Subject: Six-wheeled rover prototype for our lunar test yard

Hello,

Our robotics group needs a six-wheeled rover to rehearse lunar driving and rock sampling here on Earth. It needs a camera mast that folds down and an arm with a grinder for cleaning rock faces. We expect to order two a year.

It works in dry sand and dust, driven by radio. All six wheels should keep their grip over rocks. It must climb 100 mm steps and 20° slopes, stop and hold on such a slope with the power off, reach 40 mm/s and turn on the spot. With everything stowed we want 150 mm of clearance under the body.

The main cameras must look all round from at least 1.3 m above the ground, and the driver must also see the ground just ahead and behind. Our lenses have C mounts. The arm must reach 0.6 m from its mounting, set the grinder square to a rock face at any slant, and carry 2 kg at the tool. The rover also carries our ground radar: 185 × 75 × 70 mm, 0.9 kg, with two M4 threads 46 mm apart in one long side.

Supply is 24 V. Allow 300 W on average for a two-hour run. An emergency stop must cut every drive and stay off until someone resets it.

For transport it has to fit a crate 1.7 m long, 1.3 m wide and 1.0 m high inside. Our lifting table takes 160 kg.

We understand that your workshop casts, machines, bends and welds metal, and prints and moulds plastics, and that your suppliers cover forgings, extrusions, composites, gears, coatings and electronics.

Kind regards

# The design

**What the yard asks of six wheels**

I size at the brief's limit of 160 kg, so 1,570 N on the ground and 262 N per wheel. On a 20° slope each wheel pushes 1,570 × sin 20° / 6 = 89 N. A wheel that climbs a step may carry twice its share, 520 N.

A 200 mm wheel would have its axle level with the edge of a 100 mm step and would have to climb a vertical face by friction alone. I choose 260 mm, which puts the axle 30 mm above the edge. The slope then needs 89 × 0.13 = 12 N m, and the step 520 × 0.126 = 66 N m for a short time.

**Keeping all six on the ground**

Sprung arms are the simple choice. With 50 mm of static deflection, though, a 100 mm rock triples a wheel's load. A rocker and bogie on each side has no springs, and the loads hardly change with the ground.

The rocker pivot stands above the middle wheel, 765 mm behind the front steering axis and 245 mm ahead of the bogie pivot. The six loads are equal when the centre of mass lies 92 mm ahead of the rocker pivot, so mast and arm belong at the front.

The two rockers must turn against each other to hold the body level. A bar across the deck would do it, but its joints lie open to sand, under the folded mast. I put four mitre gears inside the hull instead. Body, mast and arm weigh some 70 kg. With their centre as much as 0.3 m ahead of the pivot, each shaft takes 70 × 9.81 × 0.3 / 2 = 103 N m, or 1.7 kN per tooth contact.

The 30 mm steel shafts are necked to 25 mm, and bending there reaches 83 MPa. Two 10 mm cross members, joined by shear plates into a channel, carry the loads across the hull. Dowels in arc slots stop the rockers at ±20° and the bogies at ±45°.

**One drive for thirteen joints**

Wheels, steering, arm yaw, shoulder and elbow need similar torque, so they share one cartridge. It has a 100:1 strain wave set rated at 52 N m, a pair of 35 × 55 × 14 taper roller bearings, a lip seal and a brushless gear motor with a power-off brake. Its output is a 45 mm pilot with six M5. At 8 N m each screw clamps with about 8 kN, and 6 × 8 kN × 0.15 × 17 mm = 122 N m, above the 100 N m peak.

- **Wheels:** 12 N m on the slope against 52, and 66 on the step against the peak of 100.
- **Steering:** the wheel stands 135 mm outside its steering axis. Dragging it with its brake on takes 262 × 0.8 × 0.135 = 28 N m. A turn on the spot needs atan(765/357) = 65° in front and 54° behind, so the range is ±65°. The tilting moment, 520 × 0.135 = 70 N m over bearings 20 mm apart, gives 3.5 kN against 37 kN static.

**A mast that lies down along the deck**

A level hinge would have to lift 10 kg at about 0.35 m, 34 N m, with the cables bent round its outside. I set the fold axis along a cube's diagonal. A turn of 120° then lays the mast straight back, the peak falls to 23 N m, and the head's cables run through the joint's 34 mm bore. The price is a sideways swing of about 0.24 m on the way.

A 15 N m motor through 18 and 64 teeth gives 53 N m. A sprung bolt locks both ends. Pan has 1.5 N m through 4:1 on a crossed roller bearing. Tilt needs under 1 N m of its actuator's 5.

**Five axes under the nose**

Three axes place the tool and two set its direction; the grinder's own spin makes a sixth needless. The links are 365 and 352 mm, welded from 48 and 44 mm aluminium tube.

Stretched level, with 2 kg at the tip 0.88 m out, the shoulder holds about 50.7 N m against 52. The elbow needs 20 N m. Wrist and turret each need under 4 N m of their 8. The arm stows across the underside of the nose and must swing out by its yaw joint before the other joints move.

**Making two a year**

At this volume no mould or casting pattern pays.

- **Hull:** 2 mm 5052 sheet and a 3 mm deck, laser-cut and bent, screwed to tapped aluminium angle because 2 mm sheet holds too little thread.
- **Suspension arms, housings and mast joints:** turned or milled 6061. Flat arms come from plate, with pockets and holes cut for lightness.
- **Arm links:** TIG-welded, with their seats machined afterwards, since welding pulls them out of line.
- **Shafts, spindles and spur gears:** quenched and tempered 42CrMo4.

Reducers, motors, bearings, mitre gears, cameras and electronics are bought, apart from the power board, a two-layer FR4 board to our own layout.

**Power, stop and cables**

Computer, radio, cameras, sensors and the contactor's coil take about 56 W, which leaves some 240 W for the drives. A 24 V, 30 Ah lithium iron phosphate battery holds 720 Wh against the 600 needed.

The stop button opens a contactor that feeds all nineteen servo controllers, and only a separate reset button closes it. Each corner has one harness with a keyed round plug at both ends, and slack for rocker, bogie and steering. The arm's cables run outside with loops at the joints.

**Building and servicing it**

The thirteen drives are built on the bench. Tray and electronics go into the hull pan, then differential, side panels and shafts, then the nose from the front and the arm from below. Steering units, bogies and rockers follow, and the deck comes last with the complete mast. A hatch opens over battery and fuses; controllers and computer need the deck off.

**Check against the brief**

- **Crate:** met. With wheels straight and mast down it measures 1,515 × 1,139 × about 855 mm, inside 1,700 × 1,300 × 1,000.
- **Mass, 160 kg:** met on paper. The budget is 120 kg, but the pieces add up to about 138 kg, still to be weighed. The 18 kg over budget stay open: the milled arms and housings must get lighter.
- **Clearance, 150 mm:** met. The belly is at 290 mm, but the stowed wrist and one harness hang to about 180, and the middle wheels' harnesses, beside the hull, to about 170. The steering housings and the bogies' front ends, with their cables, are lower, yet lie inside the wheels' outline seen from the side.
- **Speed:** met. 22°/s on a 130 mm radius is 50 mm/s, against 40.
- **Turn on the spot:** met, with no steering angle to spare in front.
- **20° slope:** torque met; grip in loose sand to be tested.
- **Holding:** met for the brakes. 0.1 N m × 15 × 100 = 150 N m against 12.
- **100 mm step, and grip over rocks:** to be tested.
- **Camera height:** met, lenses at 1,447 mm against 1,300, with pan ±180°. A second stereo pair, tilted 25° down, looks at the ground ahead. Its lenses stand about 640 mm up and 335 mm behind the front wheels' leading edge, so to see the ground there they need atan(640/335) − 25° = 37° of view below their axis. The cameras' sensor size isn't fixed yet and must be chosen to give that. Two small cameras at the top of the rear wall see the ground just behind: on the mast's cradle the tail would hide it from them for 630 × 530 / 145 = 2,300 mm, and the mast cameras, turned round, see it only from about 0.6 m. The small lenses stand 10 mm past the tail and tilt 45° down. Half of their 90° view adds another 45°, which is straight down, so they see the ground from there on. All four large cameras take C mounts.
- **Arm reach:** met, 717 mm from shoulder to wrist against 600.
- **2 kg at the tool:** to be tested. On paper the shoulder holds it at full stretch, but with only about 2.5% in hand, since the grinder's brake adds some 0.1 kg at 0.7 m. The arm's parts must be weighed first, and if the sum then passes 52 N m, the forearm has to lose weight.
- **Square to any face:** the five axes allow it, but how much of the reach allows every slant has to be worked out from the joints' ranges, then tested. Far out in yaw the shoulder must be raised to clear the front leg.
- **Radar:** met, on a hanger under the nose. The stowed wrist lies partly beneath it and may mask its view. If a trial shows that it does, the hanger must move, or the arm swing out for each survey.
- **300 W for two hours:** met on paper, 2.4 h.
- **Driven by radio:** a two-band modem and two antennas are aboard. Their range is to be tested, and a stop on a lost link must be programmed.
- **Emergency stop:** met for power. Grinder and tilt have power-off brakes like the other joints; without them the grinder would coast and the head might sag. Tilt's brake takes 20 of the 41 mm before the angle sensor, and in the other 21 its cable turns with a 15 mm radius. The grinder's stopping time has to be tested.
- **Dust:** to be tested. The thirteen drives' outputs have lip seals and most cable holes have grommets. Felt rings close the gaps round the arm's motors and in the mast's fold and pan joints, which would otherwise stand open by 1, 2 and 0.5 mm. Foam tape lies under the hatch, and flange sealant goes under the hull's other sheets and between the fold joint's ring and plate. The price is a little friction, and fresh sealant each time the deck comes off.
- **Motor current limits:** they rest on estimated motor data and must be set on the bench.

design.py (build123d, millimetres) builds the pieces and their assembly, and ends with product, the parts list, where each made piece names the folder of its shop programs. Its other words: bodies: what moves as one, the first standing still; joins: how the copies of a body hold; joints: a tree, each at 0 in the pose drawn; stops: copies that meet at the end of a range; couples: gears, screws, belts and cables; rolls: how it runs on the floor; cables: drawn only; order: each copy with the way it comes from, and how far; show: about six seconds of the product at work; along: threaded on before the wire is fixed; bends: pressed aside as the other moves; yearly: how many are made in a year; spec: the ratings, loads, sizes and flows of such a product; drives: what moves each axis; tools: tool points with their payload. Part 1 of 6:

FILE: design.py
"""Six-wheeled lunar rover prototype: rocker-bogie chassis, folding camera mast and a five-axis arm with a grinder."""

import math
from collections import defaultdict

from build123d import *


def circle_of(radius, count, start=0, x=0, y=0):
    return at_angles(radius, [start + 360 * k / count for k in range(count)], x, y)


def at_angles(radius, angles, x=0, y=0):
    return [(x + radius * math.cos(math.radians(a)), y + radius * math.sin(math.radians(a))) for a in angles]


def corners_of(half_x, half_y, x=0, y=0):
    return [(x + i * half_x, y + j * half_y) for i in (-1, 1) for j in (-1, 1)]


# Screws: ISO metric coarse, all set with medium threadlocker; class 12.9 in the reducers
PITCH = {3: 0.5, 4: 0.7, 5: 0.8, 6: 1, 8: 1.25}
TAP_DRILL = {3: 2.5, 4: 3.3, 5: 4.2, 6: 5, 8: 6.8}
CLEARANCE = {3: 3.4, 4: 4.5, 5: 5.5, 6: 6.6, 8: 9}
COUNTERBORE = {3: 6.5, 4: 8, 5: 10, 6: 11, 8: 15}
CAP_HEAD = {3: 5.5, 4: 7, 5: 8.5, 6: 10, 8: 13}
SUNK_HEAD = 2.24  # ISO 10642, times the thread
LEAD = 0.5  # lead-in chamfer
PILOT_PLAY, WIDE_PLAY = 0.04, 0.1  # off a turned spigot's diameter, and off a milled or very large one
POCKET_PLAY, STOCK_PLAY, SLOT_PLAY = 0.15, 0.4, 0.2  # between two milled outlines, round raw bar or tube, and round a stop pin
DOWEL_GRIP, DOWEL_PLAY = 0.03, 0.05  # a dowel's hole is reamed so much under, and its mate so much over
CENTRE = [(0, 0)]

# Wheel stations and suspension pivots
LEG_X = 357
FRONT_Y, MIDDLE_Y, REAR_Y = -620, 145, 635
ROCKER_Y, ROCKER_Z = 145, 487
BOGIE_Y, LEG_Z = 390, 278
STEERED = {"front left": 5, "front right": 14, "rear left": 16, "rear right": 20}
STEER_RANGE, ROCKER_RANGE, BOGIE_RANGE = 65, 20, 45  # a turn on the spot takes 65 in front and 54 behind

# Common drive: z runs toward the output, from the flange's seat
DRIVE_FLANGE_D, DRIVE_FLANGE_T, DRIVE_NECK_D, DRIVE_NECK_Z, DRIVE_PILOT_D = 94, 10, 60, 29, 76
DRIVE_BOLT_R = 42.5
DRIVE_BOLTS = circle_of(DRIVE_BOLT_R, 6, 30)
DRIVE_BEARING, OUTER_RING_W, RACE_R = (35, 55, 14), 11.5, 24  # 32907 taper rollers, back to back
BACK_BEARING_Z, FRONT_BEARING_Z, READER_Z, READER_ANGLE = 3, 9, 6, 120  # the outer rings' backs, and the angle reader between them
JOURNAL_Z, SEAL_Z = BACK_BEARING_Z - DRIVE_BEARING[2], FRONT_BEARING_Z + DRIVE_BEARING[2]
PRELOAD = 0.03  # the journal is finished so much shorter than its pair of bearings measures
SEAL = (45, 55, 6)
HUB_Z, HUB_L = 31, 24
OUTPUT_D, OUTPUT_Z, OUTPUT_WEB, OUTPUT_BOLT_R = SEAL[0], 40, 9.5, 17  # the spindle's head: pilot, face, and the hub's web on it
OUTPUT_BOLTS, OUTPUT_DOWEL_AT, OUTPUT_DOWEL = circle_of(OUTPUT_BOLT_R, 6, 30), [(OUTPUT_BOLT_R, 0)], (5, 16)  # six M5 at 8 N m carry the torque
CUP_Z, CUP_BOSS_T, CUP_BOSS_D, CUP_BORE, CUP_WASHER_T = -14, 4.3, 32, 16, 3
CUP_BOLTS = circle_of(12, 8)  # size 20 cup set: eight M5 on 24, and twelve M3 on 62
SPLINE_Z, SPLINE_T, SPLINE_D, SPLINE_PITCH_D = -35.3, 7.5, 70, 50.8
SPLINE_BOLTS = circle_of(31, 12)
MOTOR_Z, MOTOR_WALL, MOTOR_BOSS_D, MOTOR_SHAFT_D, MOTOR_SHAFT_L = -53.5, 4, 20, 8, 16
MOTOR_BOLTS = circle_of(13, 4, 45)
FLAT_MOTOR_L, SLIM_MOTOR_L, SLIM_MOTOR_D = 54, 110, 32
FLAT_MOTOR, MOTOR_BRAKE = [(36, 32), (45, FLAT_MOTOR_L - 32)], (20, 20)  # diameters and lengths
MOTOR_PLUG, PLUG_IN, PLUG_OUT, ANGLED_PLUG_OUT, WHEEL_SOCKET_R = (12, 9), 4, 8, 20, 16
DRIVE_LEAD_D, SMALL_LEAD_D, MAST_LEAD_D = 7, 6, 5  # hybrid cables with phases of 0.75, 0.5 and 0.25 mm2
END_CAP_D, END_CAP_T = 52, 5  # its screw is tightened to 9 N m

# Wheel
WHEEL_R, WHEEL_W, WHEEL_CROWN, WHEEL_WALL, WHEEL_OUT = 130, 140, 6, 2.5, 135
GROUSERS, GROUSER_H, GROUSER_LAND, GROUSER_ROOT_R = 20, 5, 5.5, 8
CROWN_R = (WHEEL_W**2 / 4 + WHEEL_CROWN**2) / (2 * WHEEL_CROWN)
GAP_PATH_R = WHEEL_R - GROUSER_H + GROUSER_ROOT_R  # centres of the root radii
GAP_HALF_ANGLE = 180 / GROUSERS - math.degrees(GROUSER_LAND / 2 / WHEEL_R + math.acos((GAP_PATH_R**2 + WHEEL_R**2 - GROUSER_ROOT_R**2) / (2 * GAP_PATH_R * WHEEL_R)))
RIM_RING_R, RIM_RING_Z, RIM_RING_T, RIM_LAND, DISC_R, DISC_T = 104, 44, 7, 4, 116, 4
RIM_BOLTS, RIM_LIP_R, RIM_LIP_T = circle_of(110.5, 8, 22.5), 112, 2.5
DISC_HOLES, DISC_HOLE_D = circle_of(69, 8), 35
HUB_BLOCK, HUB_PLATE, HUB_FOOT = (94, 86, 108), (80, 70, 16), 32
HUB_FLOOR_T, HUB_WAY_D = 4, 54  # the hub's screws clamp block and plate to the leg through this floor
TAIL_PORT_D, TAIL_PORT_Z = 36, 126  # room for the wheel's brake and plug
PORT_COVER, PORT_COVER_WALL, PORT_COVER_ROOM = (58, 62, 8), 3, 52  # shuts that room at a middle wheel
HUB_PLATE_BOLTS = corners_of(22, 24)
HUB_SIDE_SCREWS, HUB_SIDE_Z = (-14, 0, 14), 8
GAP_AXIS_X = WHEEL_R - GROUSER_H - CROWN_R
GAP_AXIS = Axis((GAP_AXIS_X, 0, 0), (0, 1, 0))

# Steering housing: z is the height above the floor, x points to the wheel
BOX_W, BOX_CHAMFER, BOX_BOTTOM, BOX_SEAM, BOX_TOP, BOX_REGISTER_D = 100, 15, 86, 149, 205, 84
BOX_BOLTS = corners_of(36, 36)
PORT_Z, PORT_D, PAN_ROOM_D, SUMP_D, SUMP_Z, COVER_HOLE_D = 118, 20, 80, 34, 73, 34  # for the motors, their brakes and cables
COVER, COVER_SCREWS, COVER_LEAD_Y = (56, 50, 2), corners_of(22, 19), 9
COVER_AT = Location(Plane((-BOX_W / 2, 0, PORT_Z), x_dir=(0, -1, 0), z_dir=(-1, 0, 0)))
WHEEL_HUB_Z = BOX_W / 2 + HUB_BLOCK[2] + HUB_Z - WHEEL_OUT
JUNCTION, JUNCTION_X, JUNCTION_WALL, LID_T = (70, 52, 34), -20, 3, 2
JUNCTION_SCREWS, LID_SCREWS = [(0, -18), (0, 18)], corners_of(31, 22)
HARNESS_D, HARNESS_Z, READER_LEAD_D = 12, 19, 4
SOCKET_D, SOCKET_OUT, SOCKET_IN, SOCKET_NUT_T, HARNESS_PLUG_L, LEG_PLUG_Z, LEG_PLUG_L = 18, 12, 31, 4, 40, 23, 26  # round hybrid connectors, M18 x 1
HARNESS_GROMMET, LEAD_GROMMET = (16, 8, 19, 2), (8, READER_LEAD_D, 11, 2)  # hole, bore, flange, flange thickness
COLLAR_D, COLLAR_TAIL, COLLAR_BOLTS, COLLAR_SUNK = 68, 48, [(0, 39), (0, 57)], 9
COLLAR_RIM_T, COLLAR_HOLE_D, COLLAR_HOLE_Z, COLLAR_HOLE_ANGLES = 7, 4, 11, range(150, 391, 60)
COLLAR_PINS, COLLAR_PIN_D, COLLAR_PIN_L = [(-12, 48), (12, 48)], 5, 20  # they carry the steering torque
DUST_CAP_D, DUST_CAP_H, CAP_CORD = 40, 10, 1.5

# Front leg: y runs back from the steering axis
BAR_W, BAR_H, BAR_FROM, BAR_TO, BAR_HOLES, BAR_HOLE_D = 40, 36, 28, 213, (50, 82, 142, 174), 16
BAR_END_BOLTS, BAR_RECESS = corners_of(11, 9), (28, 1.5)
SLEEVE_D, SLEEVE_FROM, SLEEVE_L, SLEEVE_FLOOR = 74, 208, 82, 15
FORK_W, FORK_H, FORK_L, FORK_BASE = 112, 62, 85, 16
FORK_BOLTS, FORK_PINS, FORK_PIN_HOLE, FORK_SUNK = corners_of(13, 21), (38, 70), 8.2, 12

# Rocker and bogie: each plate's x runs along its bar
ROCKER_SLOPE, ROCKER_DEPTH, ROCKER_HUB_D, TONGUE_DEPTH = 36, 50, 88, 64
ROCKER_HOLES, ROCKER_HOLE_D = (75, 119, 163, 207, 251), 14
KNEE_L = (ROCKER_Z - LEG_Z) / math.sin(math.radians(ROCKER_SLOPE))
KNEE_Y = ROCKER_Y - KNEE_L * math.cos(math.radians(ROCKER_SLOPE))
FORK_Y = FRONT_Y + SLEEVE_FROM + SLEEVE_L
ROCKER_BOLT_R = 33
AFT_T, AFT_DEPTH, LINK_HOLE_D = 25, 52, 28
AFT_L, AFT_ANGLE = math.hypot(BOGIE_Y - ROCKER_Y, LEG_Z - ROCKER_Z), math.degrees(math.atan2(LEG_Z - ROCKER_Z, BOGIE_Y - ROCKER_Y))
AFT_X = LEG_X - BAR_W / 2 - AFT_T
ROCKER_SHAFT_D, ROCKER_KEY_Z = 30, AFT_X + 32
KEY_W, KEY_H, KEY_SUNK, KEYWAY_TO = 8, 7, 4, 18.3  # DIN 6885 on a 30 mm shaft
STOP_PIN_D, STOP_PIN_L, ROCKER_STOP_R, BOGIE_STOP_R, BOGIE_SLOT_DEEP = 8, 36, 62, 39, 11
STOP_PINS = [(ROCKER_STOP_R, 0), *at_angles(BOGIE_STOP_R, [180 - AFT_ANGLE], AFT_L)]
BOGIE_BOSS_D, BOGIE_PILOT_D, BOGIE_AFT_T, BOGIE_FLANGE_T, BOGIE_FORE_T = 100, 56, 36, 12, 20
BOGIE_BOLT_ANGLES = (-100, -35, 35, 100)
BOGIE_HUB_L = BOGIE_AFT_T + BOGIE_FLANGE_T + BOGIE_FORE_T
BOGIE_L, BOGIE_ANGLE = math.hypot(MIDDLE_Y - BOGIE_Y, WHEEL_R - LEG_Z), math.degrees(math.atan2(WHEEL_R - LEG_Z, MIDDLE_Y - BOGIE_Y))
BOGIE_BEARING, SHIM_T = (20, 42, 12), 2  # 6004

# Differential
AXLE_BEARING = (30, 55, 13)  # 6006
CARRIER_D, CARRIER_T, CARRIER_PILOT_D, CARRIER_PILOT_L = 116, 8, 80, 10
CARRIER_BOLTS = circle_of(50, 4, 45)
MITRE_MODULE, MITRE_TEETH, MITRE_FACE, MITRE_BACK, MITRE_BORE, MITRE_PIN_AT = 3, 24, 16, 64, 25, 52
CROSS_PIN_D, CROSS_PIN_L = 8, 50
CASE_X, CASE_Y, CASE_H, CASE_WALL = 74, 76, 94, 10
CASE_BOLTS = corners_of(44, 28)
IDLER_PIN_D, BUSH, TOE_BUSH_L, BUSH_GRIP, MITRE_TOE = 20, (20, 23, 21.5, 30, 1.5), 12, 0.08, 29
MEMBER_H, MEMBER_T, MEMBER_END_BOLTS = 72, 10, (-25, 25)
STOP_PLATE_D, STOP_PLATE_T = 116, 6
SHEAR_PLATE, SHEAR_X = (186, 2 * (CASE_Y + MEMBER_T), 2), 189  # with these the cross members make one stiff channel
SHEAR_SCREWS = [(x, side * (CASE_Y + MEMBER_T / 2)) for x in (-81, -27, 27, 81) for side in (-1, 1)]

# Body
HALF_W, NOSE_Y, NOSE_CHAMFER, WALL_Y, TAIL_Y = 300, -350, 78, -150, 600
DECK_Z, DECK_T, CHIN_Z, BELLY_Z, SKIN, BEND_R = 630, 3, 455, 290, 2, 3
INSIDE_X, CEILING_Z = HALF_W - SKIN, DECK_Z - DECK_T
FLOOR_T, WALL_TOP_Z = 6, 491
STEP_Y, STEP_Z = 515, 495  # under the tail the hull steps back from the rear wheels, at any lock and swing
RAIL, RAIL_T, RAIL_LINE = 30, 4, 17  # aluminium angle
RAIL_X, FLOOR_TOP = INSIDE_X - RAIL_LINE, CHIN_Z + FLOOR_T
TOP_RAIL, TOP_STATIONS = (-265, 595), (-240, -175, -120, 110, 340, 560)
LOW_RAIL, LOW_STATIONS = (-140, 505), (-100, 88, 277, 465)
CROSS_RAIL, CROSS_STATIONS = (-262, 262), (-230, -80, 80, 230)
CLEAT, CLEAT_STATIONS = (-50, 50), (-35, 35)
FRONT_CLEAT_Z, REAR_CLEAT_Z, CHIN_CLEAT_Y = 385, 435, -215
LEG_SOCKETS = {"front": (48, 416, 180 + ROCKER_SLOPE), "rear": (330, 505, 180)}  # y, z and the way that the plug's cable leaves, clear of rockers and bogies
MIDDLE_PORT = (165, 345)
ARM_PORTS = [(x, 425) for x in (40, 180, 235)]  # x, z in the front wall
DECK_PORTS = [(120, -95), (-135, -60), (0, 140)]
GROMMET = (25, 0, 29, 2)  # hole, bore, flange, flange thickness
ARM_GROMMETS, DECK_GROMMETS = ("Grommet", "Shoulder grommet", "Forearm grommet"), ("Right deck grommet", "Left deck grommet", "Deck grommet")
PASSAGES = {  # split sealing grommets: x, y and diameter of each cable's hole
    "Grommet": {"radar": (0, 0, 4)},
    "Shoulder grommet": {"yaw": (-4, -4, DRIVE_LEAD_D), "yaw reader": (4, -4, 3), "shoulder": (-4, 4, DRIVE_LEAD_D), "shoulder reader": (4, 4, 3)},
    "Forearm grommet": {"elbow": (-4, -4, DRIVE_LEAD_D), "wrist": (-4, 4, SMALL_LEAD_D), "turret": (4, -4, SMALL_LEAD_D), "grinder": (4, 4, SMALL_LEAD_D), "elbow reader": (0, 0, 3)},
    "Right deck grommet": {"right hazard": (7, -2, 3), "fold": (-2, 5, SMALL_LEAD_D), "fold lock": (5, 5, 3), "raised": (1, -6, 2.5), "folded": (-5, -4, 2.5)},
    "Left deck grommet": {"left hazard": (0, -4, 3), "pan sensor": (0, 4, 3)},
    "Deck grommet": {"left rear": (-3, -5, 3), "right rear": (3, -5, 3), "Left antenna": (-6, 2, 3), "Right antenna": (0, 6, 3), "Sun sensor": (6, 2, 3)},
    "Yoke grommet": {"tilt": (3, -4, MAST_LEAD_D), "tilt sensor": (6, 2, 3), "left camera": (-5, 0, 3.5), "right camera": (0, 5, 3.5)}}
MIDDLE_RELIEF, MIDDLE_HARNESS_D = (20, 8, 23, 2), 8
MOUNT_FOOT, HARNESS_LOOP, BUNDLE_LOOP = (20, 14, 2), 14, 19  # cable mounts
FRONT_MOUNT_Y, FRONT_MOUNT_Z, REAR_MOUNT_Y, AFT_MOUNT, BOGIE_MOUNT = -458, 270, 470, 190, 143
LUG_MOUNT_X, UPPER_MOUNTS, FORE_MOUNT = 206, (-5, -115), 170
PANEL_Z, STOP_X, RESET_X, SWITCH_X, CHARGE_X = 550, 0, 60, -120, 120  # rear wall
DECK_COVERS, DECK_COVER_D, DECK_COVER_T, DECK_COVER_R = [(-220, -278), (220, -278), (-215, 520), (215, 520)], 70, 2, 29
HATCH, HATCH_Y, HATCH_LAP = (330, 350), 390, 15  # over the battery with its strap, and all fuses
HATCH_TAPE_T = 0.5  # as pressed by the hatch
HATCH_SCREWS = [(i * (HATCH[0] - HATCH_LAP) / 2, j * (HATCH[1] - HATCH_LAP) / 2) for i in (-1, 1) for j in (-1, 0, 1)]
MAST_PLATE, MAST_PLATE_Y = (300, 140, 6), -265
STAY_X, STAY_Y, STAY_W, STAY_T, STAY_STATIONS = 138, -245, 90, 8, (-35, 35)  # between mast plate and nose floor
STAY_H, STAY_BOLTS = CEILING_Z - MAST_PLATE[2] - FLOOR_TOP, [(x, STAY_Y + y) for x in (-STAY_X, STAY_X) for y in STAY_STATIONS]
LEFT_ANTENNA, RIGHT_ANTENNA, SUN_SENSOR, ANTENNA_LEAN = (-RAIL_X, 340), (RAIL_X, 560), (RAIL_X, 340), 14
REAR_CAMERAS = [(x, TAIL_Y - SKIN - RAIL_LINE) for x in (CROSS_STATIONS[0], CROSS_STATIONS[-1])]
STUDS = (LEFT_ANTENNA, RIGHT_ANTENNA, SUN_SENSOR, *REAR_CAMERAS)  # these take the place of a deck screw
DECK_SCREWS = [(x, y) for x in (-RAIL_X, RAIL_X) for y in TOP_STATIONS if (x, y) not in STUDS] + [(x, TAIL_Y - SKIN - RAIL_LINE) for x in CROSS_STATIONS[1:-1]]
FLOOR_SCREWS = [(x, CHIN_CLEAT_Y + y) for x in (-RAIL_X, RAIL_X) for y in CLEAT_STATIONS] + [(x, WALL_Y - RAIL_LINE) for x in CROSS_STATIONS]

# Equipment tray: length, width and height of each unit, then its x, y
TRAY_T, TRAY_Z = 4, BELLY_Z + SKIN + RAIL_T
TRAY_TOP = TRAY_Z + TRAY_T
UNIT_SIZES = {"Servo controller": (56, 46, 22), "Computer": (110, 100, 90), "Radio": (90, 60, 25), "Inertial unit": (45, 45, 30),
              "Converter 12 V": (75, 50, 25), "Converter 5 V": (75, 50, 25), "Contactor": (50, 45, 60)}
UNIT_EAR, UNIT_EAR_T, SOCKET_H, CONTROLLER_PLUG = 10, 3, 8, (38, 8)
CONTROLLER_ROWS = {-95: ("front left steer", "elbow", "wrist", "shoulder", "front right steer"), -25: ("front left wheel", "turret", "grinder", "yaw", "front right wheel"),
                   45: ("middle left wheel", "fold", "pan", "tilt", "middle right wheel"), 115: ("rear left wheel", "rear left steer", None, "rear right steer", "rear right wheel")}
CONTROLLERS = {axis: (110 * (k - 2), y) for y, row in CONTROLLER_ROWS.items() for k, axis in enumerate(row) if axis}
UNITS = {"Computer": (-205, 330), "Radio": (-215, 215), "Inertial unit": (0, 145), "Converter 12 V": (215, 300), "Converter 5 V": (215, 390), "Contactor": (-165, 455)}
BATTERY, BATTERY_Y, BATTERY_POLES, POLE_FUSE_H = (230, 130, 175), 305, [(-90, 42), (90, 42)], 24
BATTERY_HANDLE, HANDLE_Y = (124, 14, 42), 42
STRAP_W, STRAP_T, STRAP_FOOT = 40, 2, 21
STRAP_BOLTS = corners_of(BATTERY[0] / 2 + 17, 10, 0, BATTERY_Y)
BATTERY_STOP_SCREWS = [(x, BATTERY_Y + side * (BATTERY[1] / 2 + RAIL_LINE)) for side in (-1, 1) for x in CLEAT_STATIONS]
BOARD, BOARD_AT, BOARD_LIFT = (210, 100, 1.6), (0, 453), 10
BOARD_HOLES = corners_of(100, 45) + [(-30, -45), (-30, 45), (45, -45), (45, 45)]
TRAY_WINDOWS = [(*BOARD_AT, 170, 66), (*UNITS["Computer"], 90, 76), (-95, 178, 110, 44), (95, 178, 110, 44), (220, 205, 90, 110), (195, 460, 140, 56), (-215, 406, 110, 32), (0, 80, 60, 26)]
BOARD_TERMINALS = {"battery plus": (-85, 38), "battery minus": (-55, 38), "battery pole": (-30, 31), "charge": (28, 36), "stop": (62, 22), "reset": (92, 20), "coil": (84, -32),
                   "contactor in": (-96, 5), "contactor out": (-96, -20), "12 V": (36, 17), "5 V": (36, 2), **{f"row {k + 1}": (-72 + 28 * k, -40) for k in range(4)}}

# Cameras
CAMERA, CAMERA_NOSE_D, CAMERA_SCREWS, CAMERA_BAR_T = (58, 56, 40), 32, corners_of(24, 24), 5
PLUG, PLUG_Z = (18, 8, 16), -22
C_MOUNT_D, C_MOUNT_L = 25.4, 4  # C mount, 1 inch x 32
NOSE_PROUD = 1  # the lens seats on the camera's nose, clear of the bar
HAZARD_W, HAZARD_H, HAZARD_BASELINE, HAZARD_TILT, HAZARD_Y, HAZARD_LENS_Z = 274, 68, 204, 25, -344, 38
HAZARD_FOOT, HAZARD_FOOT_X, HAZARD_BOLTS = 30, 51, [(x, -323) for x in (-120, -62, 62, 120)]
CRADLE_Y, CRADLE_FOOT, CRADLE_PLATE, CRADLE_BOLTS = 40, (254, 30, 20), (250, 78, 12), [(-70, 0), (70, 0)]
PAD_T, PAD_PRESS, PAD_ANGLE = 2, 0.5, 76
CRADLE_SCREWS = [(side * 113, y) for side in (-1, 1) for y in (8, 58)]
REAR_CAMERA_D, CAMERA_POST = 34, (24, 20, 30)
REAR_CAMERA_BODY = Pos(0, 11, 30) * Rot(-45, 0, 0)  # y looks out of the lens, down past the deck's edge
RADAR, RADAR_AT, HANGER, HANGER_X, RADAR_BOLTS = (185, 75, 70), (-38, -238, 365), (60, 12, 120), 4, (-23, 23)
HANGER_Y, RADAR_BOLT_Z, HANGER_BOLTS = RADAR_AT[1] - (RADAR[1] + HANGER[1]) / 2, 371, (-15, 15)
HAZARD_FACE = Rot(90 + HAZARD_TILT, 0, 0)  # z looks out of the lenses

# Mast fold: the axis is a cube's diagonal through FOLD_AT; z runs along it
FOLD_AT, FOLD_SLANT, FOLD_HEADING, FOLD_RANGE = (0, -228, 760), math.degrees(math.acos(1 / math.sqrt(3))), 135, 120
FOLD_DISC_D, FOLD_BASE_Z, FOLD_FLOOR_Z, FOLD_PLATE_Z, FOLD_TOP_Z, FOLD_RING_D, FOLD_BORE = 212, -28, -17, 6, 14, 200, 34
FOLD_BEARING, FOLD_BEARING_Z, FOLD_SEAT_D, FOLD_HUB_BORE, FOLD_BOSS_D = (150, 176, 13), -12, 149.98, 132, 70
FOLD_RING_BOLTS, FOLD_CLAMP_BOLTS, FOLD_GEAR_BOLTS = at_angles(94, (-45, -10, 25, 155, 190, 225)), circle_of(70.5, 6), circle_of(29, 4, 45)
FOLD_MODULE, FOLD_TEETH, PINION_TEETH, FOLD_FACE, FOLD_GEAR_BORE = 1.25, 64, 18, 12, 44
FOLD_CENTRES = FOLD_MODULE * (FOLD_TEETH + PINION_TEETH) / 2
FOLD_MOTOR_L, FOLD_MOTOR_BOSS_D, FOLD_MOTOR_BOLTS = 115, 24, circle_of(17.5, 4, 45)
FOLD_SWITCH_R, FOLD_SWITCH_ANGLES, FOLD_SHAFT_D = 94, (145, 205), 10
FOLD_SWITCHES = at_angles(FOLD_SWITCH_R, FOLD_SWITCH_ANGLES)
FOLD_MARK_ANGLES, FOLD_MARK_W, FOLD_MARK_SWING, FOLD_MARK_DEEP = (FOLD_SWITCH_ANGLES[0], FOLD_SWITCH_ANGLES[1] + FOLD_RANGE), 9, 2, 5  # the end switches open under these slots
FOLD_STOP_R, FOLD_STOP_ANGLE, FOLD_STOP_PIN, FOLD_SLOT_DEEP = 94, 100, (6, 28), 7  # the raised mast is driven against this dowel
LOCK_R, LOCK_ANGLE, LOCK_BOLT_D, LOCK_STROKE, LOCK_PILOT_D, LOCK_D, LOCK_L, LOCK_EAR_T = 71.5, -30, 6, 5, 10, 26, 44, 3  # a sprung bolt holds it at both ends
LOCK_HOLE_D = 6.5  # the bolt drops in freely while the mast stands on its stop
LOCK_AT, LOCK_SCREWS = Rot(0, 0, LOCK_ANGLE) * Pos(LOCK_R, 0, FOLD_TOP_Z), [(0, -18), (0, 18)]
BRIDGE_W, BRIDGE_Z, BRIDGE_ANGLE, BRIDGE_BUSH = 18, -16.5, 30, (10, 12, 6)  # carries the pinion's shaft at its far end
BRIDGE_POSTS = at_angles(FOLD_CENTRES, (-BRIDGE_ANGLE, BRIDGE_ANGLE))
NIP = 0.3  # a clamped bearing ring stands so far proud of its seat
PEDESTAL_Y, PEDESTAL_D, PEDESTAL_RIB_R, PEDESTAL_RIB_W, PEDESTAL_BORE = 26, 76, 56, 20, 36
PEDESTAL_FEET, PEDESTAL_BOLTS = circle_of(44, 4, 0, 0, PEDESTAL_Y), [(-46, -4), (46, -4), (0, 56), (0, -56)]
HOUSING_X, HOUSING_Y, HOUSING_CHAMFER, HOUSING_WALL, HOUSING_FLOOR = (-56, 26), (-62, 44), 16, 10, 20
HOUSING_WAY, HOUSING_WAY_L = (-3, 0), 30  # for the cables
HOUSING_FEET, HOUSING_BOLTS = corners_of(36, 37, -15, 8), corners_of(36, 22, -15, -10)
TANG_Y, TANG_T, TANG_SCREWS = 53, 8, (-68, -54)

# Pan and mast: z is the height above the pan base's underside
PAN_Z, PAN_ANGLE = 100, 5
PAN_BASE_D, PAN_BASE_T, PAN_RING_D, PAN_RING_Z, PAN_BORE = 186, 8, 136, 6.5, 28
PAN_BEARING, PAN_BEARING_Z, PAN_CLAMP_T = (50, 80, 13), 20, 3
PAN_RING_BOLTS, PAN_CLAMP_BOLTS, PAN_GEAR_BOLTS = at_angles(62.5, (35, 120, 185, 305)), circle_of(46, 8, 22.5), circle_of(19.5, 4, 45)
PAN_MODULE, PAN_TEETH, PAN_GEAR_Z, PAN_FACE, PAN_MOTOR_ANGLE, PAN_MOTOR_L = 1, 72, 9, 7, 230, 78
(PAN_MOTOR_AT,) = at_angles(PAN_MODULE * (PAN_TEETH + PINION_TEETH) / 2, [PAN_MOTOR_ANGLE])
PAN_MOTOR_BOLTS, PAN_MOTOR_D, PAN_MOTOR_BOSS_D, PAN_SHAFT_D = circle_of(11.5, 4, 45), 28, 14, 6
PAN_SWITCH_ANGLE, PAN_SWITCH_SCREWS, PAN_SWITCH_T, ZERO_MARK_D = 103, (15, 25), 8, 5
CODE_RING = (138, 154, 2.5)  # under the table, read by the head on the pan ring
TABLE_D, TABLE_Z, TABLE_TOP, FOOT_T, FOOT_BORE, FOOT_BOLTS = 184, 36, 44, 7, 70, circle_of(82, 8, 22.5)
ZERO_MARK = (-TABLE_D / 2, 0)
MAST_D, MAST_WALL, MAST_FROM, MAST_TO, MAST_NECK_D, MAST_NECK_L = 84, 3, 109, 470, 82, 100
CRADLE_SEAT, CRADLE_SEAT_R = (0, FOLD_AT[2] - DECK_Z - CRADLE_FOOT[2]), MAST_D / 2 + PAD_T - PAD_PRESS

# Head: z is the height above the yoke's underside
YOKE_Z, YOKE_SOCKET, YOKE_BOSS_D, YOKE_BAR_Z, YOKE_TOP, YOKE_HALF, EAR_W, YOKE_BEVEL = 420, 50, 96, 32, 55, 90, 46, 7
YOKE_STEPS = [(87, 0, 10), (92, 10, 20), (YOKE_BOSS_D, 20, YOKE_BAR_Z)]  # diameter, from, to
YOKE_SCREW_Z, YOKE_SCREW_ANGLES = 43, (45, 90, 135, 225, 270, 315)
TILT_Z, MOTOR_EAR_T, BEARING_EAR_T, EAR_BOLTS = 102, 28, 22, (-13, 13)
TILT_BODY_D, TILT_WALL, TILT_BOLTS, TILT_OUTPUT_BOLTS = 38, 4, circle_of(15.5, 4, 45), circle_of(6.5, 4, 45)
TILT_BEARING, TILT_PIN_L, TILT_PIN_IN, SENSOR_T, SENSOR_BOLTS = (10, 19, 5), 40, 10, 12, circle_of(17, 3, 90)  # 6800
TILT_ARM_X, TILT_ARM, TILT_ARM_BOLTS, FLAG = 92, (30, 30, 12), (-8, 8), (10, 12, 33)
TILT_MOTOR_D, TILT_L, TILT_CAP_L, EARTH_AT = 21, 112, 9, (-24, -22)
HEAD_W, HEAD_H, HEAD_FRONT, HEAD_BASELINE, HEAD_LENS_Z = 256, 65, -32, 190, 35

# Arm
SHOULDER_AT, YAW_OFFSET, YAW_SEAT_Z, UPPER_ARM_L, FOREARM_L, ELBOW_ANGLE, ARM_OUT = (131, -333, 386), 107, 350, 365, 352, 29, 70
CASE_L, CASE_DEEP, CASE_HOLE, SHOULDER_CASE_D, ELBOW_CASE_D = 63, 59, 34, 132, 112
YAW_AT = (SHOULDER_AT[0] + YAW_OFFSET, SHOULDER_AT[1] + CASE_L / 2, YAW_SEAT_Z)
POST, POST_Y, POST_SIDE_BOLTS, POST_TOP_BOLTS = (60, 35), 55, corners_of(20, 17, 0, -CASE_L / 2), corners_of(20, 10)
DRUM_D, DRUM_FROM, DRUM_TO, DRUM_CAP_T, TUBE_Z, DRUM_SOCKET_R = 80, 15, 87, 5, 59, 26
DRUM_BORE, DRUM_PILOT_L, DRUM_CAP_SUNK, DRUM_CAP_Z = 46, 7, 8.5, DRUM_TO + 0.1  # the cap bears on the thimble
UPPER_TUBE, FORE_TUBE, ELBOW_SOCKET_R, WRIST_TUBE_L, WRIST_CASE_L = (48, 2.5), (44, 2), 44, 97, 48
SLIT_W, SLIT_ANGLES = 3.2, {"shoulder": -72, "elbow": -147}
WRIST_D, WRIST_FLANGE_D, WRIST_FLANGE_T, WRIST_OUTPUT_Z, WRIST_MOTOR_L, WRIST_BOSS_D = 50, 66, 5, 9, 95, 82
WRIST_BOLTS, WRIST_OUTPUT_BOLTS, WRIST_OUTPUT_D, WRIST_SOCKET, WRIST_SEAT_L = circle_of(28.5, 4, 45), circle_of(11, 4, 45), 36, 8, 32
TURRET_T, TURRET_REACH, TURRET_BASE, GRINDER_MOTOR_L, ARBOR_L, CUTTER_L = 40, 40, 9, 90, 105, 16
LUG_LOW = YAW_SEAT_Z + HUB_Z - SHOULDER_AT[2]
LUG_TOP = Location(Plane((YAW_OFFSET, LUG_LOW + HUB_L, -CASE_L / 2), x_dir=(-1, 0, 0), z_dir=(0, 1, 0)))

# Felt rings against dust: bore, outside diameter and thickness as fitted
MOTOR_FELT, FOLD_FELT, PAN_FELT = (SLIM_MOTOR_D, 44, 3), (FOLD_RING_D, 210, 5), (110, PAN_RING_D - 2, 0.5)
ARM_CASES = {"yaw": "Yaw can-1", "shoulder": "Shoulder case-1", "elbow": "Elbow case-1"}

ON_FLOOR, HANGING = (Align.CENTER, Align.CENTER, Align.MIN), (Align.CENTER, Align.CENTER, Align.MAX)
CUT = Mode.SUBTRACT
MAST = Pos(FOLD_AT) * Rot(0, 0, FOLD_HEADING)  # the mast's upright frame
FOLD_SLOPE = Rot(FOLD_SLANT, 0, 0)  # from there to the fold's


# Features that the pieces share. A hole starts at each of its places and runs along that place's -z.
def top(spots, z):
    return [Pos(x, y, z) for x, y in spots]


def under(spots, z):
    return [Pos(x, y, z) * Rot(180, 0, 0) for x, y in spots]


def facing(way, *points):
    return [Location(Plane(origin=point, z_dir=way)) for point in points]


def frame(origin, x, z):
    return Location(Plane(origin, x_dir=x, z_dir=z))


def on(base, places):
    return [base * place for place in places]


def turned(*corners, mode=Mode.ADD):
    """Revolves a half section about z. A corner is (radius, z), or (radius, z, chamfer)."""
    points = []
    for k, (r, z, *lead) in enumerate(corners):
        neighbours = (corners[k - 1], corners[(k + 1) % len(corners)])
        points += [tuple(Vector(r, z) + Vector(n[0] - r, n[1] - z).normalized() * lead[0])[:2] for n in neighbours] if lead else [(r, z)]
    with BuildSketch(Plane.XZ) as section:
        Polygon(*points, align=None)
    revolve(section.sketch, Axis.Z, mode=mode)


def ring(bore, outside, z0, z1, lead=LEAD):
    turned((bore / 2, z0, lead), (outside / 2, z0, lead), (outside / 2, z1, lead), (bore / 2, z1, lead))


def rod(d, z0, z1, mode=Mode.ADD):
    with Locations((0, 0, z0)):
        Cylinder(d / 2, z1 - z0, align=ON_FLOOR, mode=mode)


def outline(*corners, plane=Plane.XY):
    """A sketch through corners (x, y), or (x, y, radius)."""
    with BuildSketch(plane) as sketch:
        Polygon(*[c[:2] for c in corners], align=None)
        for x, y, radius in (c for c in corners if len(c) == 3):
            fillet(sketch.vertices().sort_by_distance((x, y, 0))[0], radius)
    return sketch.sketch


def sink(places, *section):
    with BuildPart() as cutter:
        turned((0, 0), *section)
    with Locations(*places):
        add(cutter.part, mode=CUT)


def drilled(places, d, depth):
    sink(places, (d / 2, 0), (d / 2, -depth), (0, -depth))


def bored(places, d, depth, both_ends=False):
    far = [(d / 2, LEAD - depth), (d / 2 + LEAD, -depth)] if both_ends else [(d / 2, -depth)]
    sink(places, (d / 2 + LEAD, 0), (d / 2, -LEAD), *far, (0, -depth))


def cleared(places, size, depth):
    drilled(places, CLEARANCE[size], depth)


def counterbored(places, size, depth, head):
    r, big = CLEARANCE[size] / 2, COUNTERBORE[size] / 2
    sink(places, (big, 0), (big, -head), (r, -head), (r, -depth), (0, -depth))


def countersunk(places, size, depth):
    r, big = CLEARANCE[size] / 2, SUNK_HEAD * size / 2
    sink(places, (big, 0), (r, r - big), (r, -depth), (0, -depth))


def tapped(places, size, grip):
    """A blind thread for a screw that enters by grip, with the pilot hole beyond it."""
    r, thread = TAP_DRILL[size] / 2, math.ceil(grip + 1.5 * PITCH[size])
    pilot = math.ceil(thread + 2 * PITCH[size])
    sink(places, (size / 2, 0), (size / 2, -thread), (r, -thread), (r, -pilot), (0, -pilot - r * math.tan(math.radians(20))))


def tapped_through(places, size, depth):
    drilled(places, size, depth)


def keyway(place, depth, width=KEY_W, to=KEYWAY_TO):
    """Broached along -z, on the place's +x side."""
    with Locations(place):
        Box(to, width, depth, align=(Align.MIN, Align.CENTER, Align.MAX), mode=CUT)


def key_seat(z, length):
    with BuildSketch(Plane.YZ.offset(ROCKER_SHAFT_D / 2 - KEY_SUNK)) as seat:
        with Locations((0, z)):
            SlotOverall(length, KEY_W, rotation=90)
    extrude(seat.sketch, KEY_H, mode=CUT)


def stop_slot(radius, middle, swing, depth, z=0, pin_d=STOP_PIN_D):
    with BuildSketch(Plane.XY.offset(z)) as slot:
        SlotArc(CenterArc((0, 0), radius, middle - swing, 2 * swing), pin_d + SLOT_PLAY)
    extrude(slot.sketch, depth, mode=CUT)


def involute(module, teeth, backlash):
    """One flank from root to tip, as (radius, angle from the tooth's middle)."""
    pitch, roll = module * teeth / 2, lambda a: math.tan(a) - a
    base, root, tip = pitch * math.cos(math.radians(20)), pitch - 1.25 * module, pitch + module
    half = (math.pi * module / 2 - backlash) / (2 * pitch) + roll(math.radians(20))
    low = max(base, root)
    flank = [(r, half - roll(math.acos(base / r))) for r in (low + (tip - low) * k / 4 for k in range(5))]
    return [(root, flank[0][1])] * (root < base) + flank


def spur_teeth(module, teeth, z, width):
    """Involute teeth, 20 degrees, with one tooth on +x."""
    flank = involute(module, teeth, 0.08 * module)
    with BuildSketch(Plane.XY.offset(z)) as wheel:
        Polygon(*[(r * math.cos(2 * math.pi * k / teeth + a), r * math.sin(2 * math.pi * k / teeth + a))
                  for k in range(teeth) for r, a in [(r, -a) for r, a in flank] + flank[::-1]], align=None)
    extrude(wheel.sketch, width)


def angle_rail(ends, stations, tapped_legs=(True, True)):
    """30 x 30 x 4 angle along z, its heel on the axis, with an M4 at each station in both legs."""
    with BuildPart() as rail:
        extrude(outline((0, 0), (RAIL, 0), (RAIL, RAIL_T), (RAIL_T, RAIL_T), (RAIL_T, RAIL), (0, RAIL), plane=Plane.XY.offset(ends[0])), ends[1] - ends[0])
        for places, threaded in zip(rail_holes(stations), tapped_legs):
            drilled(places, 4 if threaded else CLEARANCE[4], RAIL_T)
    return rail.part


def rail_holes(stations):
    return facing((0, -1, 0), *[(RAIL_LINE, 0, z) for z in stations]), facing((-1, 0, 0), *[(0, RAIL_LINE, z) for z in stations])


# Common drive
def make_drive_housing():
    seat, pilot, spline = DRIVE_BEARING[1] / 2, (DRIVE_PILOT_D - PILOT_PLAY) / 2, SPLINE_D / 2
    mouth = BACK_BEARING_Z - OUTER_RING_W - 1
    with BuildPart() as housing:
        turned((RACE_R, BACK_BEARING_Z), (RACE_R, FRONT_BEARING_Z), (seat, FRONT_BEARING_Z), (seat, DRIVE_NECK_Z, 0.8), (DRIVE_NECK_D / 2, DRIVE_NECK_Z, LEAD), (DRIVE_NECK_D / 2, DRIVE_FLANGE_T),
               (DRIVE_FLANGE_D / 2, DRIVE_FLANGE_T, LEAD), (DRIVE_FLANGE_D / 2, 0, LEAD), (pilot, 0), (pilot, SPLINE_Z - 3.2, 0.8),
               (spline, SPLINE_Z - 3.2, LEAD), (spline, SPLINE_Z), (seat + LEAD, SPLINE_Z, LEAD), (seat + LEAD, mouth - LEAD), (seat, mouth), (seat, BACK_BEARING_Z))
        cleared(top(DRIVE_BOLTS, DRIVE_FLANGE_T), 4, DRIVE_FLANGE_T)
        tapped(under(SPLINE_BOLTS, SPLINE_Z), 3, 7)
        port = facing((1, 0, 0), (DRIVE_FLANGE_D / 2, 0, READER_Z))  # for the angle reader, or a grease plug
        drilled(port, 5, 11)
        drilled(port, TAP_DRILL[5], DRIVE_FLANGE_D / 2 - RACE_R + 2)
    return housing.part


def make_drive_spindle():
    journal, spigot, head = DRIVE_BEARING[0] / 2, (CUP_BORE - PILOT_PLAY) / 2, (OUTPUT_D - PILOT_PLAY) / 2
    with BuildPart() as spindle:
        turned((0, CUP_Z - 3), (spigot, CUP_Z - 3, LEAD), (spigot, JOURNAL_Z), (journal, JOURNAL_Z, LEAD), (journal, SEAL_Z - PRELOAD), (head, SEAL_Z - PRELOAD, LEAD), (head, OUTPUT_Z, 1), (0, OUTPUT_Z))
        tapped(top(CENTRE, OUTPUT_Z), 8, 11.5)
        tapped(top(OUTPUT_BOLTS, OUTPUT_Z), 5, 10.5)
        drilled(top(OUTPUT_DOWEL_AT, OUTPUT_Z), OUTPUT_DOWEL[0] - DOWEL_GRIP, OUTPUT_DOWEL[1] / 2)
        tapped(under(CUP_BOLTS, JOURNAL_Z), 5, 10)
        drilled(under(CENTRE, CUP_Z - 3), 12, 36)
    return spindle.part


def make_bearing_retainer():
    with BuildPart() as retainer:  # the cup's screws draw it onto the spindle's end, which preloads the bearings
        ring(CUP_BORE, 42, CUP_Z, JOURNAL_Z, 0.3)
        cleared(top(CUP_BOLTS, JOURNAL_Z), 5, JOURNAL_Z - CUP_Z)
    return retainer.part


def output_socket(place, sunk=0, through=True):
    """What a hub needs to sit on the spindle's head; place is the spindle's frame, and the screws' heads lie sunk deep."""
    web_top = OUTPUT_Z + OUTPUT_WEB
    bored(on(place, under(CENTRE, HUB_Z)), OUTPUT_D, OUTPUT_Z - HUB_Z)
    if sunk:
        counterbored(on(place, top(OUTPUT_BOLTS, web_top + sunk)), 5, OUTPUT_WEB + sunk, sunk)
    else:
        cleared(on(place, top(OUTPUT_BOLTS, web_top)), 5, OUTPUT_WEB)
    drilled(on(place, top(OUTPUT_DOWEL_AT, web_top + sunk)), OUTPUT_DOWEL[0] + DOWEL_PLAY, OUTPUT_WEB + sunk)
    if through:
        cleared(on(place, top(CENTRE, web_top + sunk)), 8, OUTPUT_WEB + sunk)


def make_cup_washer():
    with BuildPart() as washer:
        ring(CUP_BORE, CUP_BOSS_D, CUP_Z - CUP_BOSS_T - CUP_WASHER_T, CUP_Z - CUP_BOSS_T, 0.3)
        cleared(top(CUP_BOLTS, CUP_Z - CUP_BOSS_T), 5, CUP_WASHER_T)
    return washer.part


def make_motor_plate():
    seat, rim = SPLINE_Z - SPLINE_T, DRIVE_PILOT_D / 2 - 0.5
    with BuildPart() as plate:
        turned((MOTOR_BOSS_D / 2, MOTOR_Z, LEAD), (rim, MOTOR_Z, LEAD), (rim, seat + 3.3, LEAD), (SPLINE_D / 2, seat + 3.3, LEAD), (SPLINE_D / 2, seat),
               (26, seat, LEAD), (26, MOTOR_Z + MOTOR_WALL), (MOTOR_BOSS_D / 2, MOTOR_Z + MOTOR_WALL))
        cleared(under(SPLINE_BOLTS, MOTOR_Z), 3, seat - MOTOR_Z)
        cleared(under(MOTOR_BOLTS, MOTOR_Z), 3, MOTOR_WALL)
    return plate.part


def make_end_cap():
    with BuildPart() as cap:
        turned((CLEARANCE[8] / 2, 0), (END_CAP_D / 2, 0, LEAD), (END_CAP_D / 2, END_CAP_T, 1), (CLEARANCE[8] / 2, END_CAP_T))
    return cap.part


# Wheel: z runs outward along the axle from the middle of the tread
def crown(radius, z):
    """The radius at z of a surface that is crowned like the tread and has this radius in the middle."""
    return radius - CROWN_R + math.sqrt(CROWN_R**2 - z**2)


def make_wheel_drum():
    half, inner, ring_back = WHEEL_W / 2, WHEEL_R - GROUSER_H - WHEEL_WALL, RIM_RING_Z - RIM_RING_T
    spot = lambda radius, z: (crown(radius, z), z)
    with BuildPart() as drum:
        with BuildSketch(Plane.XZ):
            with BuildLine():
                ThreePointArc(spot(WHEEL_R, -half), spot(WHEEL_R, 0), spot(WHEEL_R, half))
                Line(spot(WHEEL_R, half), spot(inner, half))
                ThreePointArc(spot(inner, half), spot(inner, half - 10), spot(inner, RIM_RING_Z + RIM_LAND))
                Polyline(spot(inner, RIM_RING_Z + RIM_LAND), (crown(inner, RIM_RING_Z + RIM_LAND), RIM_RING_Z), (RIM_RING_R + LEAD, RIM_RING_Z), (RIM_RING_R, RIM_RING_Z - LEAD), (RIM_RING_R, ring_back), spot(inner, ring_back))
                ThreePointArc(spot(inner, ring_back), spot(inner, 0), spot(inner, RIM_LIP_T - half))
                Polyline(spot(inner, RIM_LIP_T - half), (RIM_LIP_R, RIM_LIP_T - half), (RIM_LIP_R, -half), spot(WHEEL_R, -half))
            make_face()
        revolve(axis=Axis.Z)
        with BuildPart(mode=Mode.PRIVATE) as gap:  # the hollow between two grousers follows the crown
            with BuildSketch():
                SlotArc(CenterArc((0, 0), GAP_PATH_R, -GAP_HALF_ANGLE, 2 * GAP_HALF_ANGLE), 2 * GROUSER_ROOT_R)
            revolve(axis=GAP_AXIS, revolution_arc=24)
        with PolarLocations(0, GROUSERS, 180 / GROUSERS):
            add(gap.part.rotate(GAP_AXIS, -12), mode=CUT)
        tapped_through(top(RIM_BOLTS, RIM_RING_Z), 5, RIM_RING_T)
    return drum.part


def make_wheel_disc():
    pilot, end = RIM_RING_R - PILOT_PLAY, WHEEL_HUB_Z - HUB_Z + OUTPUT_Z + OUTPUT_WEB
    with BuildPart() as disc:
        turned((0, WHEEL_HUB_Z), (34, WHEEL_HUB_Z), (98, RIM_RING_Z - 2), (pilot, RIM_RING_Z - 2, LEAD), (pilot, RIM_RING_Z), (DISC_R, RIM_RING_Z),
               (DISC_R, RIM_RING_Z + DISC_T, LEAD), (88, RIM_RING_Z + DISC_T), (27, WHEEL_HUB_Z + 6), (27, end, 1), (0, end))
        output_socket(Pos(0, 0, WHEEL_HUB_Z - HUB_Z), through=False)
        cleared(top(RIM_BOLTS, RIM_RING_Z + DISC_T), 5, DISC_T)
        drilled(top(DISC_HOLES, end), DISC_HOLE_D, WHEEL_W / 2)
    return disc.part


def hub_side_screws(x):
    return [place for side in (-1, 1) for place in facing((side, 0, 0), *[(side * x, y, HUB_SIDE_Z) for y in HUB_SIDE_SCREWS])]


def make_hub_block():
    length, height, reach = HUB_BLOCK
    with BuildPart() as block:
        for corner, to in ((14, HUB_FOOT), (25, reach)):  # slimmer inside the drum
            with BuildSketch(Plane.XY.offset(LEAD)) as section:
                Rectangle(length, height)
                chamfer(section.vertices(), corner)
            extrude(amount=to - LEAD)
        with BuildSketch():
            RectangleRounded(*HUB_PLATE[:2], 11)
        extrude(amount=HUB_PLATE[2], mode=CUT)
        floor = HUB_PLATE[2] + HUB_FLOOR_T
        bored(top(CENTRE, reach), DRIVE_PILOT_D, reach - floor)
        rod(HUB_WAY_D, 0, floor, CUT)
        cleared(top(HUB_PLATE_BOLTS, floor), 5, HUB_FLOOR_T)
        tapped(top(circle_of(DRIVE_BOLT_R, 6), reach), 4, 10)
        cleared(hub_side_screws(length / 2), 4, (length - HUB_PLATE[0]) / 2)
    return block.part


def make_hub_plate():
    length, height, thick = HUB_PLATE
    with BuildPart() as plate:
        with BuildSketch():
            RectangleRounded(length - POCKET_PLAY, height - POCKET_PLAY, 11.5)
        extrude(amount=thick)
        rod(HUB_WAY_D, 0, thick, CUT)
        cleared(top(HUB_PLATE_BOLTS, thick), 5, thick)
        tapped(hub_side_screws(length / 2), 4, 5)
    return plate.part


def make_port_cover():
    length, height, thick = PORT_COVER
    with BuildPart() as cover:
        with BuildSketch():
            RectangleRounded(length, height, 7)
        extrude(amount=thick)
        rod(PORT_COVER_ROOM, 0, thick - PORT_COVER_WALL, CUT)
        drilled(top([(0, -WHEEL_SOCKET_R)], thick), HARNESS_GROMMET[0], thick)
        cleared(top(HUB_PLATE_BOLTS, thick), 5, thick)
    return cover.part


# Steering
def steering_section(z):
    with BuildSketch(Plane.XY.offset(z)) as section:
        Rectangle(BOX_W, BOX_W)
        chamfer(section.vertices(), BOX_CHAMFER)
    return section.sketch


def hub_seats(upper):
    return facing((1, 0, 0), *[(BOX_W / 2, y, WHEEL_R + z) for y, z in HUB_PLATE_BOLTS if (z > 0) == upper])


def junction_at(hand):
    return frame((JUNCTION_X, hand * BOX_W / 2, PORT_Z), (-hand, 0, 0), (0, hand, 0))


def make_steering_head():
    with BuildPart() as head:
        extrude(steering_section(BOX_SEAM), BOX_TOP - BOX_SEAM)
        bored(top(CENTRE, BOX_TOP), DRIVE_PILOT_D, BOX_TOP - BOX_SEAM)
        bored(under(CENTRE, BOX_SEAM), BOX_REGISTER_D, 2.5)
        tapped(top(DRIVE_BOLTS, BOX_TOP), 4, 10)
        tapped(under(BOX_BOLTS, BOX_SEAM), 5, 10)
        tapped(hub_seats(True), 5, 10)
    return head.part

def make_steering_pan():
    with BuildPart() as pan:
        extrude(steering_section(BOX_BOTTOM), BOX_SEAM - BOX_BOTTOM)
        rod(BOX_REGISTER_D - WIDE_PLAY, BOX_SEAM, BOX_SEAM + 2)
        rod(SUMP_D, SUMP_Z, BOX_BOTTOM)
        rod(PAN_ROOM_D, BOX_BOTTOM + 3, BOX_SEAM + 2, CUT)
        rod(SUMP_D - 8, SUMP_Z + 3, BOX_SEAM, CUT)
        counterbored(under(BOX_BOLTS, BOX_BOTTOM), 5, BOX_SEAM - BOX_BOTTOM, BOX_SEAM - BOX_BOTTOM - 30)
        tapped(hub_seats(False), 5, 10)
        drilled(facing((1, 0, 0), (BOX_W / 2, 0, TAIL_PORT_Z)), TAIL_PORT_D, 16)
        drilled([COVER_AT], COVER_HOLE_D, 16)
        tapped(on(COVER_AT, top(COVER_SCREWS, 0)), 3, 6)
        drilled([junction_at(1)], PORT_D, 26)
        tapped(on(junction_at(1), top(JUNCTION_SCREWS, 0)), 4, 7)
    return pan.part


def make_mirrored_steering_pan():
    with BuildPart() as pan:
        add(make_steering_pan())
        mirror(about=Plane.XZ, mode=Mode.REPLACE)
    return pan.part


def make_steering_cover():
    with BuildPart() as cover:
        with BuildSketch():
            RectangleRounded(*COVER[:2], 3)
        extrude(amount=COVER[2])
        cleared(top(COVER_SCREWS, COVER[2]), 3, COVER[2])
        drilled(top([(0, COVER_LEAD_Y)], COVER[2]), LEAD_GROMMET[0], COVER[2])
    return cover.part


def junction_socket():
    return frame((0, JUNCTION[1] / 2, HARNESS_Z), (1, 0, 0), (0, 1, 0))


def make_junction_box():
    width, height, depth = JUNCTION
    with BuildPart() as box:
        with BuildSketch():
            RectangleRounded(width, height, 3)
        extrude(amount=depth)
        with BuildSketch(Plane.XY.offset(JUNCTION_WALL)):
            RectangleRounded(width - 2 * JUNCTION_WALL, height - 2 * JUNCTION_WALL, 12)
        extrude(amount=depth, mode=CUT)
        rod(PORT_D, 0, JUNCTION_WALL, CUT)
        cleared(top(JUNCTION_SCREWS, JUNCTION_WALL), 4, JUNCTION_WALL)
        tapped(top(LID_SCREWS, depth), 3, 6)
        drilled([junction_socket()], SOCKET_D + 0.2, JUNCTION_WALL + 1)
    return box.part


def make_junction_lid():
    with BuildPart() as lid:  # set on with flange sealant
        with BuildSketch():
            RectangleRounded(*JUNCTION[:2], 3)
        extrude(amount=LID_T)
        cleared(top(LID_SCREWS, LID_T), 3, LID_T)
    return lid.part


def make_steering_collar():
    with BuildPart() as collar:
        for d, low in ((DRIVE_NECK_D, 0), (COLLAR_D, HUB_L - COLLAR_RIM_T)):
            with BuildSketch(Plane.XY.offset(low)) as plan:
                Circle(d / 2)
                SlotCenterPoint((0, COLLAR_TAIL / 2), (0, COLLAR_TAIL), BAR_W)
                fillet(plan.vertices().filter_by(lambda v: v.Y > 0 and abs(math.hypot(v.X, v.Y) - d / 2) < 0.01), 9)
            extrude(amount=HUB_L - low)
        output_socket(Pos(0, 0, -HUB_Z) * Rot(0, 0, 90), HUB_Z + HUB_L - OUTPUT_Z - OUTPUT_WEB)
        counterbored(under(COLLAR_BOLTS, 0), 8, HUB_L, COLLAR_SUNK)
        drilled(top(COLLAR_PINS, HUB_L), COLLAR_PIN_D, COLLAR_PIN_L / 2 + 2)
        drilled([Rot(0, 0, a) * facing((1, 0, 0), (DRIVE_NECK_D / 2, 0, COLLAR_HOLE_Z))[0] for a in COLLAR_HOLE_ANGLES], COLLAR_HOLE_D, 4)  # for a pin spanner
    return collar.part


def make_dust_cap():
    bore = CAP_HEAD[8] / 2 + 0.8 * CAP_CORD  # it squeezes an O-ring on the end screw's head by a fifth
    with BuildPart() as cap:
        turned((bore, 0, LEAD), (DUST_CAP_D / 2, 0), (DUST_CAP_D / 2, DUST_CAP_H, LEAD), (0, DUST_CAP_H), (0, 8.4), (bore, 8.4))
        with BuildSketch(Plane.XY.offset(DUST_CAP_H)):  # notch to lever it off
            with Locations((0, -DUST_CAP_D / 2)):
                RectangleRounded(13, 12, 2.5)
        extrude(amount=-4, mode=CUT)
    return cap.part


# Legs
def make_leg_bar():
    with BuildPart() as bar:
        with BuildSketch(Plane.XZ.offset(-BAR_TO)):
            RectangleRounded(BAR_W, BAR_H, 3)
        extrude(amount=BAR_TO - BAR_FROM)
        with BuildSketch(Plane.XY.offset(BAR_H / 2)):
            with Locations((0, (BAR_FROM + SLEEVE_FROM) / 2)):
                RectangleRounded(BAR_RECESS[0], SLEEVE_FROM - BAR_FROM - 12, 6.5)
        extrude(amount=-BAR_RECESS[1], mode=CUT)
        tapped(under(COLLAR_BOLTS, -BAR_H / 2), 8, 15)
        drilled(under(COLLAR_PINS, -BAR_H / 2), COLLAR_PIN_D, COLLAR_PIN_L / 2)
        drilled(top([(0, BAR_HOLES[0])], BAR_H / 2), BAR_HOLE_D, 12)
        drilled(top([(0, y) for y in BAR_HOLES[1:]], BAR_H / 2), BAR_HOLE_D, BAR_H)
        tapped(facing((0, 1, 0), *[(x, BAR_TO, z) for x, z in BAR_END_BOLTS]), 6, 10)
    return bar.part


def make_leg_sleeve():
    r = SLEEVE_D / 2
    with BuildPart() as sleeve:
        turned((0, 0), (r - 7, 0, 1), (r - 7, 8), (r - 2, 8, 2), (r - 2, SLEEVE_L - 10), (r + 1, SLEEVE_L - 10, 1), (r + 1, SLEEVE_L, 1), (20, SLEEVE_L, LEAD), (20, SLEEVE_FLOOR), (0, SLEEVE_FLOOR))
        Box(BAR_W + STOCK_PLAY, SLEEVE_D, BAR_TO - SLEEVE_FROM, align=ON_FLOOR, mode=CUT)  # keeps the bar from twisting
        cleared(top(BAR_END_BOLTS, SLEEVE_FLOOR), 6, SLEEVE_FLOOR)
        tapped(top(FORK_BOLTS, SLEEVE_L), 6, 12)
    return sleeve.part


def make_leg_fork():
    half, gap = FORK_W / 2, (BAR_W + POCKET_PLAY) / 2
    with BuildPart() as fork:
        extrude(outline((-half, 0, 3), (half, 0, 3), (half, FORK_L, 3), (gap, FORK_L), (gap, FORK_BASE, 5.5), (-gap, FORK_BASE, 5.5), (-gap, FORK_L), (-half, FORK_L, 3)), FORK_H / 2, both=True)
        with Locations((0, 0, FORK_H / 2), (0, 0, -FORK_H / 2)):
            Box(60, 2 * FORK_L, 6, mode=CUT)
        counterbored(facing((0, 1, 0), *[(x, FORK_BASE + 6, z) for x, z in FORK_BOLTS]), 6, FORK_BASE + 6, 8)
        for side in (-1, 1):
            sink(facing((side, 0, 0), *[(side * half, y, 0) for y in FORK_PINS]), (10, 0), (10, -FORK_SUNK), (FORK_PIN_HOLE / 2, -FORK_SUNK), (FORK_PIN_HOLE / 2, -half), (0, -half))
    return fork.part


def make_rocker_fore():
    knee = Pos(-KNEE_L, 0) * Rot(0, 0, -ROCKER_SLOPE)  # x runs level from here, toward the rear
    slope, half, end = math.radians(ROCKER_SLOPE), TONGUE_DEPTH / 2, FORK_Y + FORK_BASE + 8 - KNEE_Y
    bend = (half - ROCKER_DEPTH / 2 / math.cos(slope)) / math.tan(slope)
    level = lambda x, y: tuple((knee * Pos(x, y)).position)[:2]
    bar = outline((0, ROCKER_DEPTH / 2), (*level(bend, half), 20), level(end, half), level(end, -half), (*level(-bend, -half), 40), (0, -ROCKER_DEPTH / 2))
    with BuildPart() as rocker:
        with BuildSketch() as side:
            add(bar)
            Circle(ROCKER_HUB_D / 2)
            fillet(side.vertices().filter_by_position(Axis.X, -ROCKER_HUB_D / 2, 0), 20)
        extrude(amount=BAR_W)
        bored(top(CENTRE, BAR_W), ROCKER_SHAFT_D, BAR_W, both_ends=True)
        keyway(Pos(0, 0, BAR_W) * Rot(0, 0, -ROCKER_SLOPE), BAR_W)
        cleared(top(circle_of(ROCKER_BOLT_R, 6, 30), BAR_W), 8, BAR_W)
        drilled(on(knee, top([(FORK_Y + y - KNEE_Y, 0) for y in FORK_PINS], BAR_W)), FORK_PIN_HOLE, BAR_W)
        drilled(on(knee, top([(0, 0), (-52, 0)], BAR_W)), 30, BAR_W)
        with BuildSketch(Plane.XY, Plane.XY.offset(BAR_W - 11)) as pockets:
            with Locations((-KNEE_L / 2 - 4, 0)):
                SlotOverall(KNEE_L - 104, ROCKER_DEPTH - 12)
        extrude(pockets.sketch, 11, mode=CUT)
        drilled(facing((0, 1, 0), *[(-x, ROCKER_DEPTH / 2, BAR_W / 2) for x in ROCKER_HOLES]), ROCKER_HOLE_D, ROCKER_DEPTH)
    return rocker.part


def link(length, depth, near_d, far_d, thick):
    """A bar along +x with a round boss at its near end, and one at its far end unless far_d is 0."""
    with BuildSketch() as side:
        Circle(near_d / 2)
        Rectangle(length, depth, align=(Align.MIN, Align.CENTER))
        if far_d:
            with Locations((length, 0)):
                Circle(far_d / 2)
        fillet(side.vertices().filter_by(lambda v: abs(abs(v.Y) - depth / 2) < 0.01 and v.X < length - 1), 20)
    extrude(side.sketch, thick)
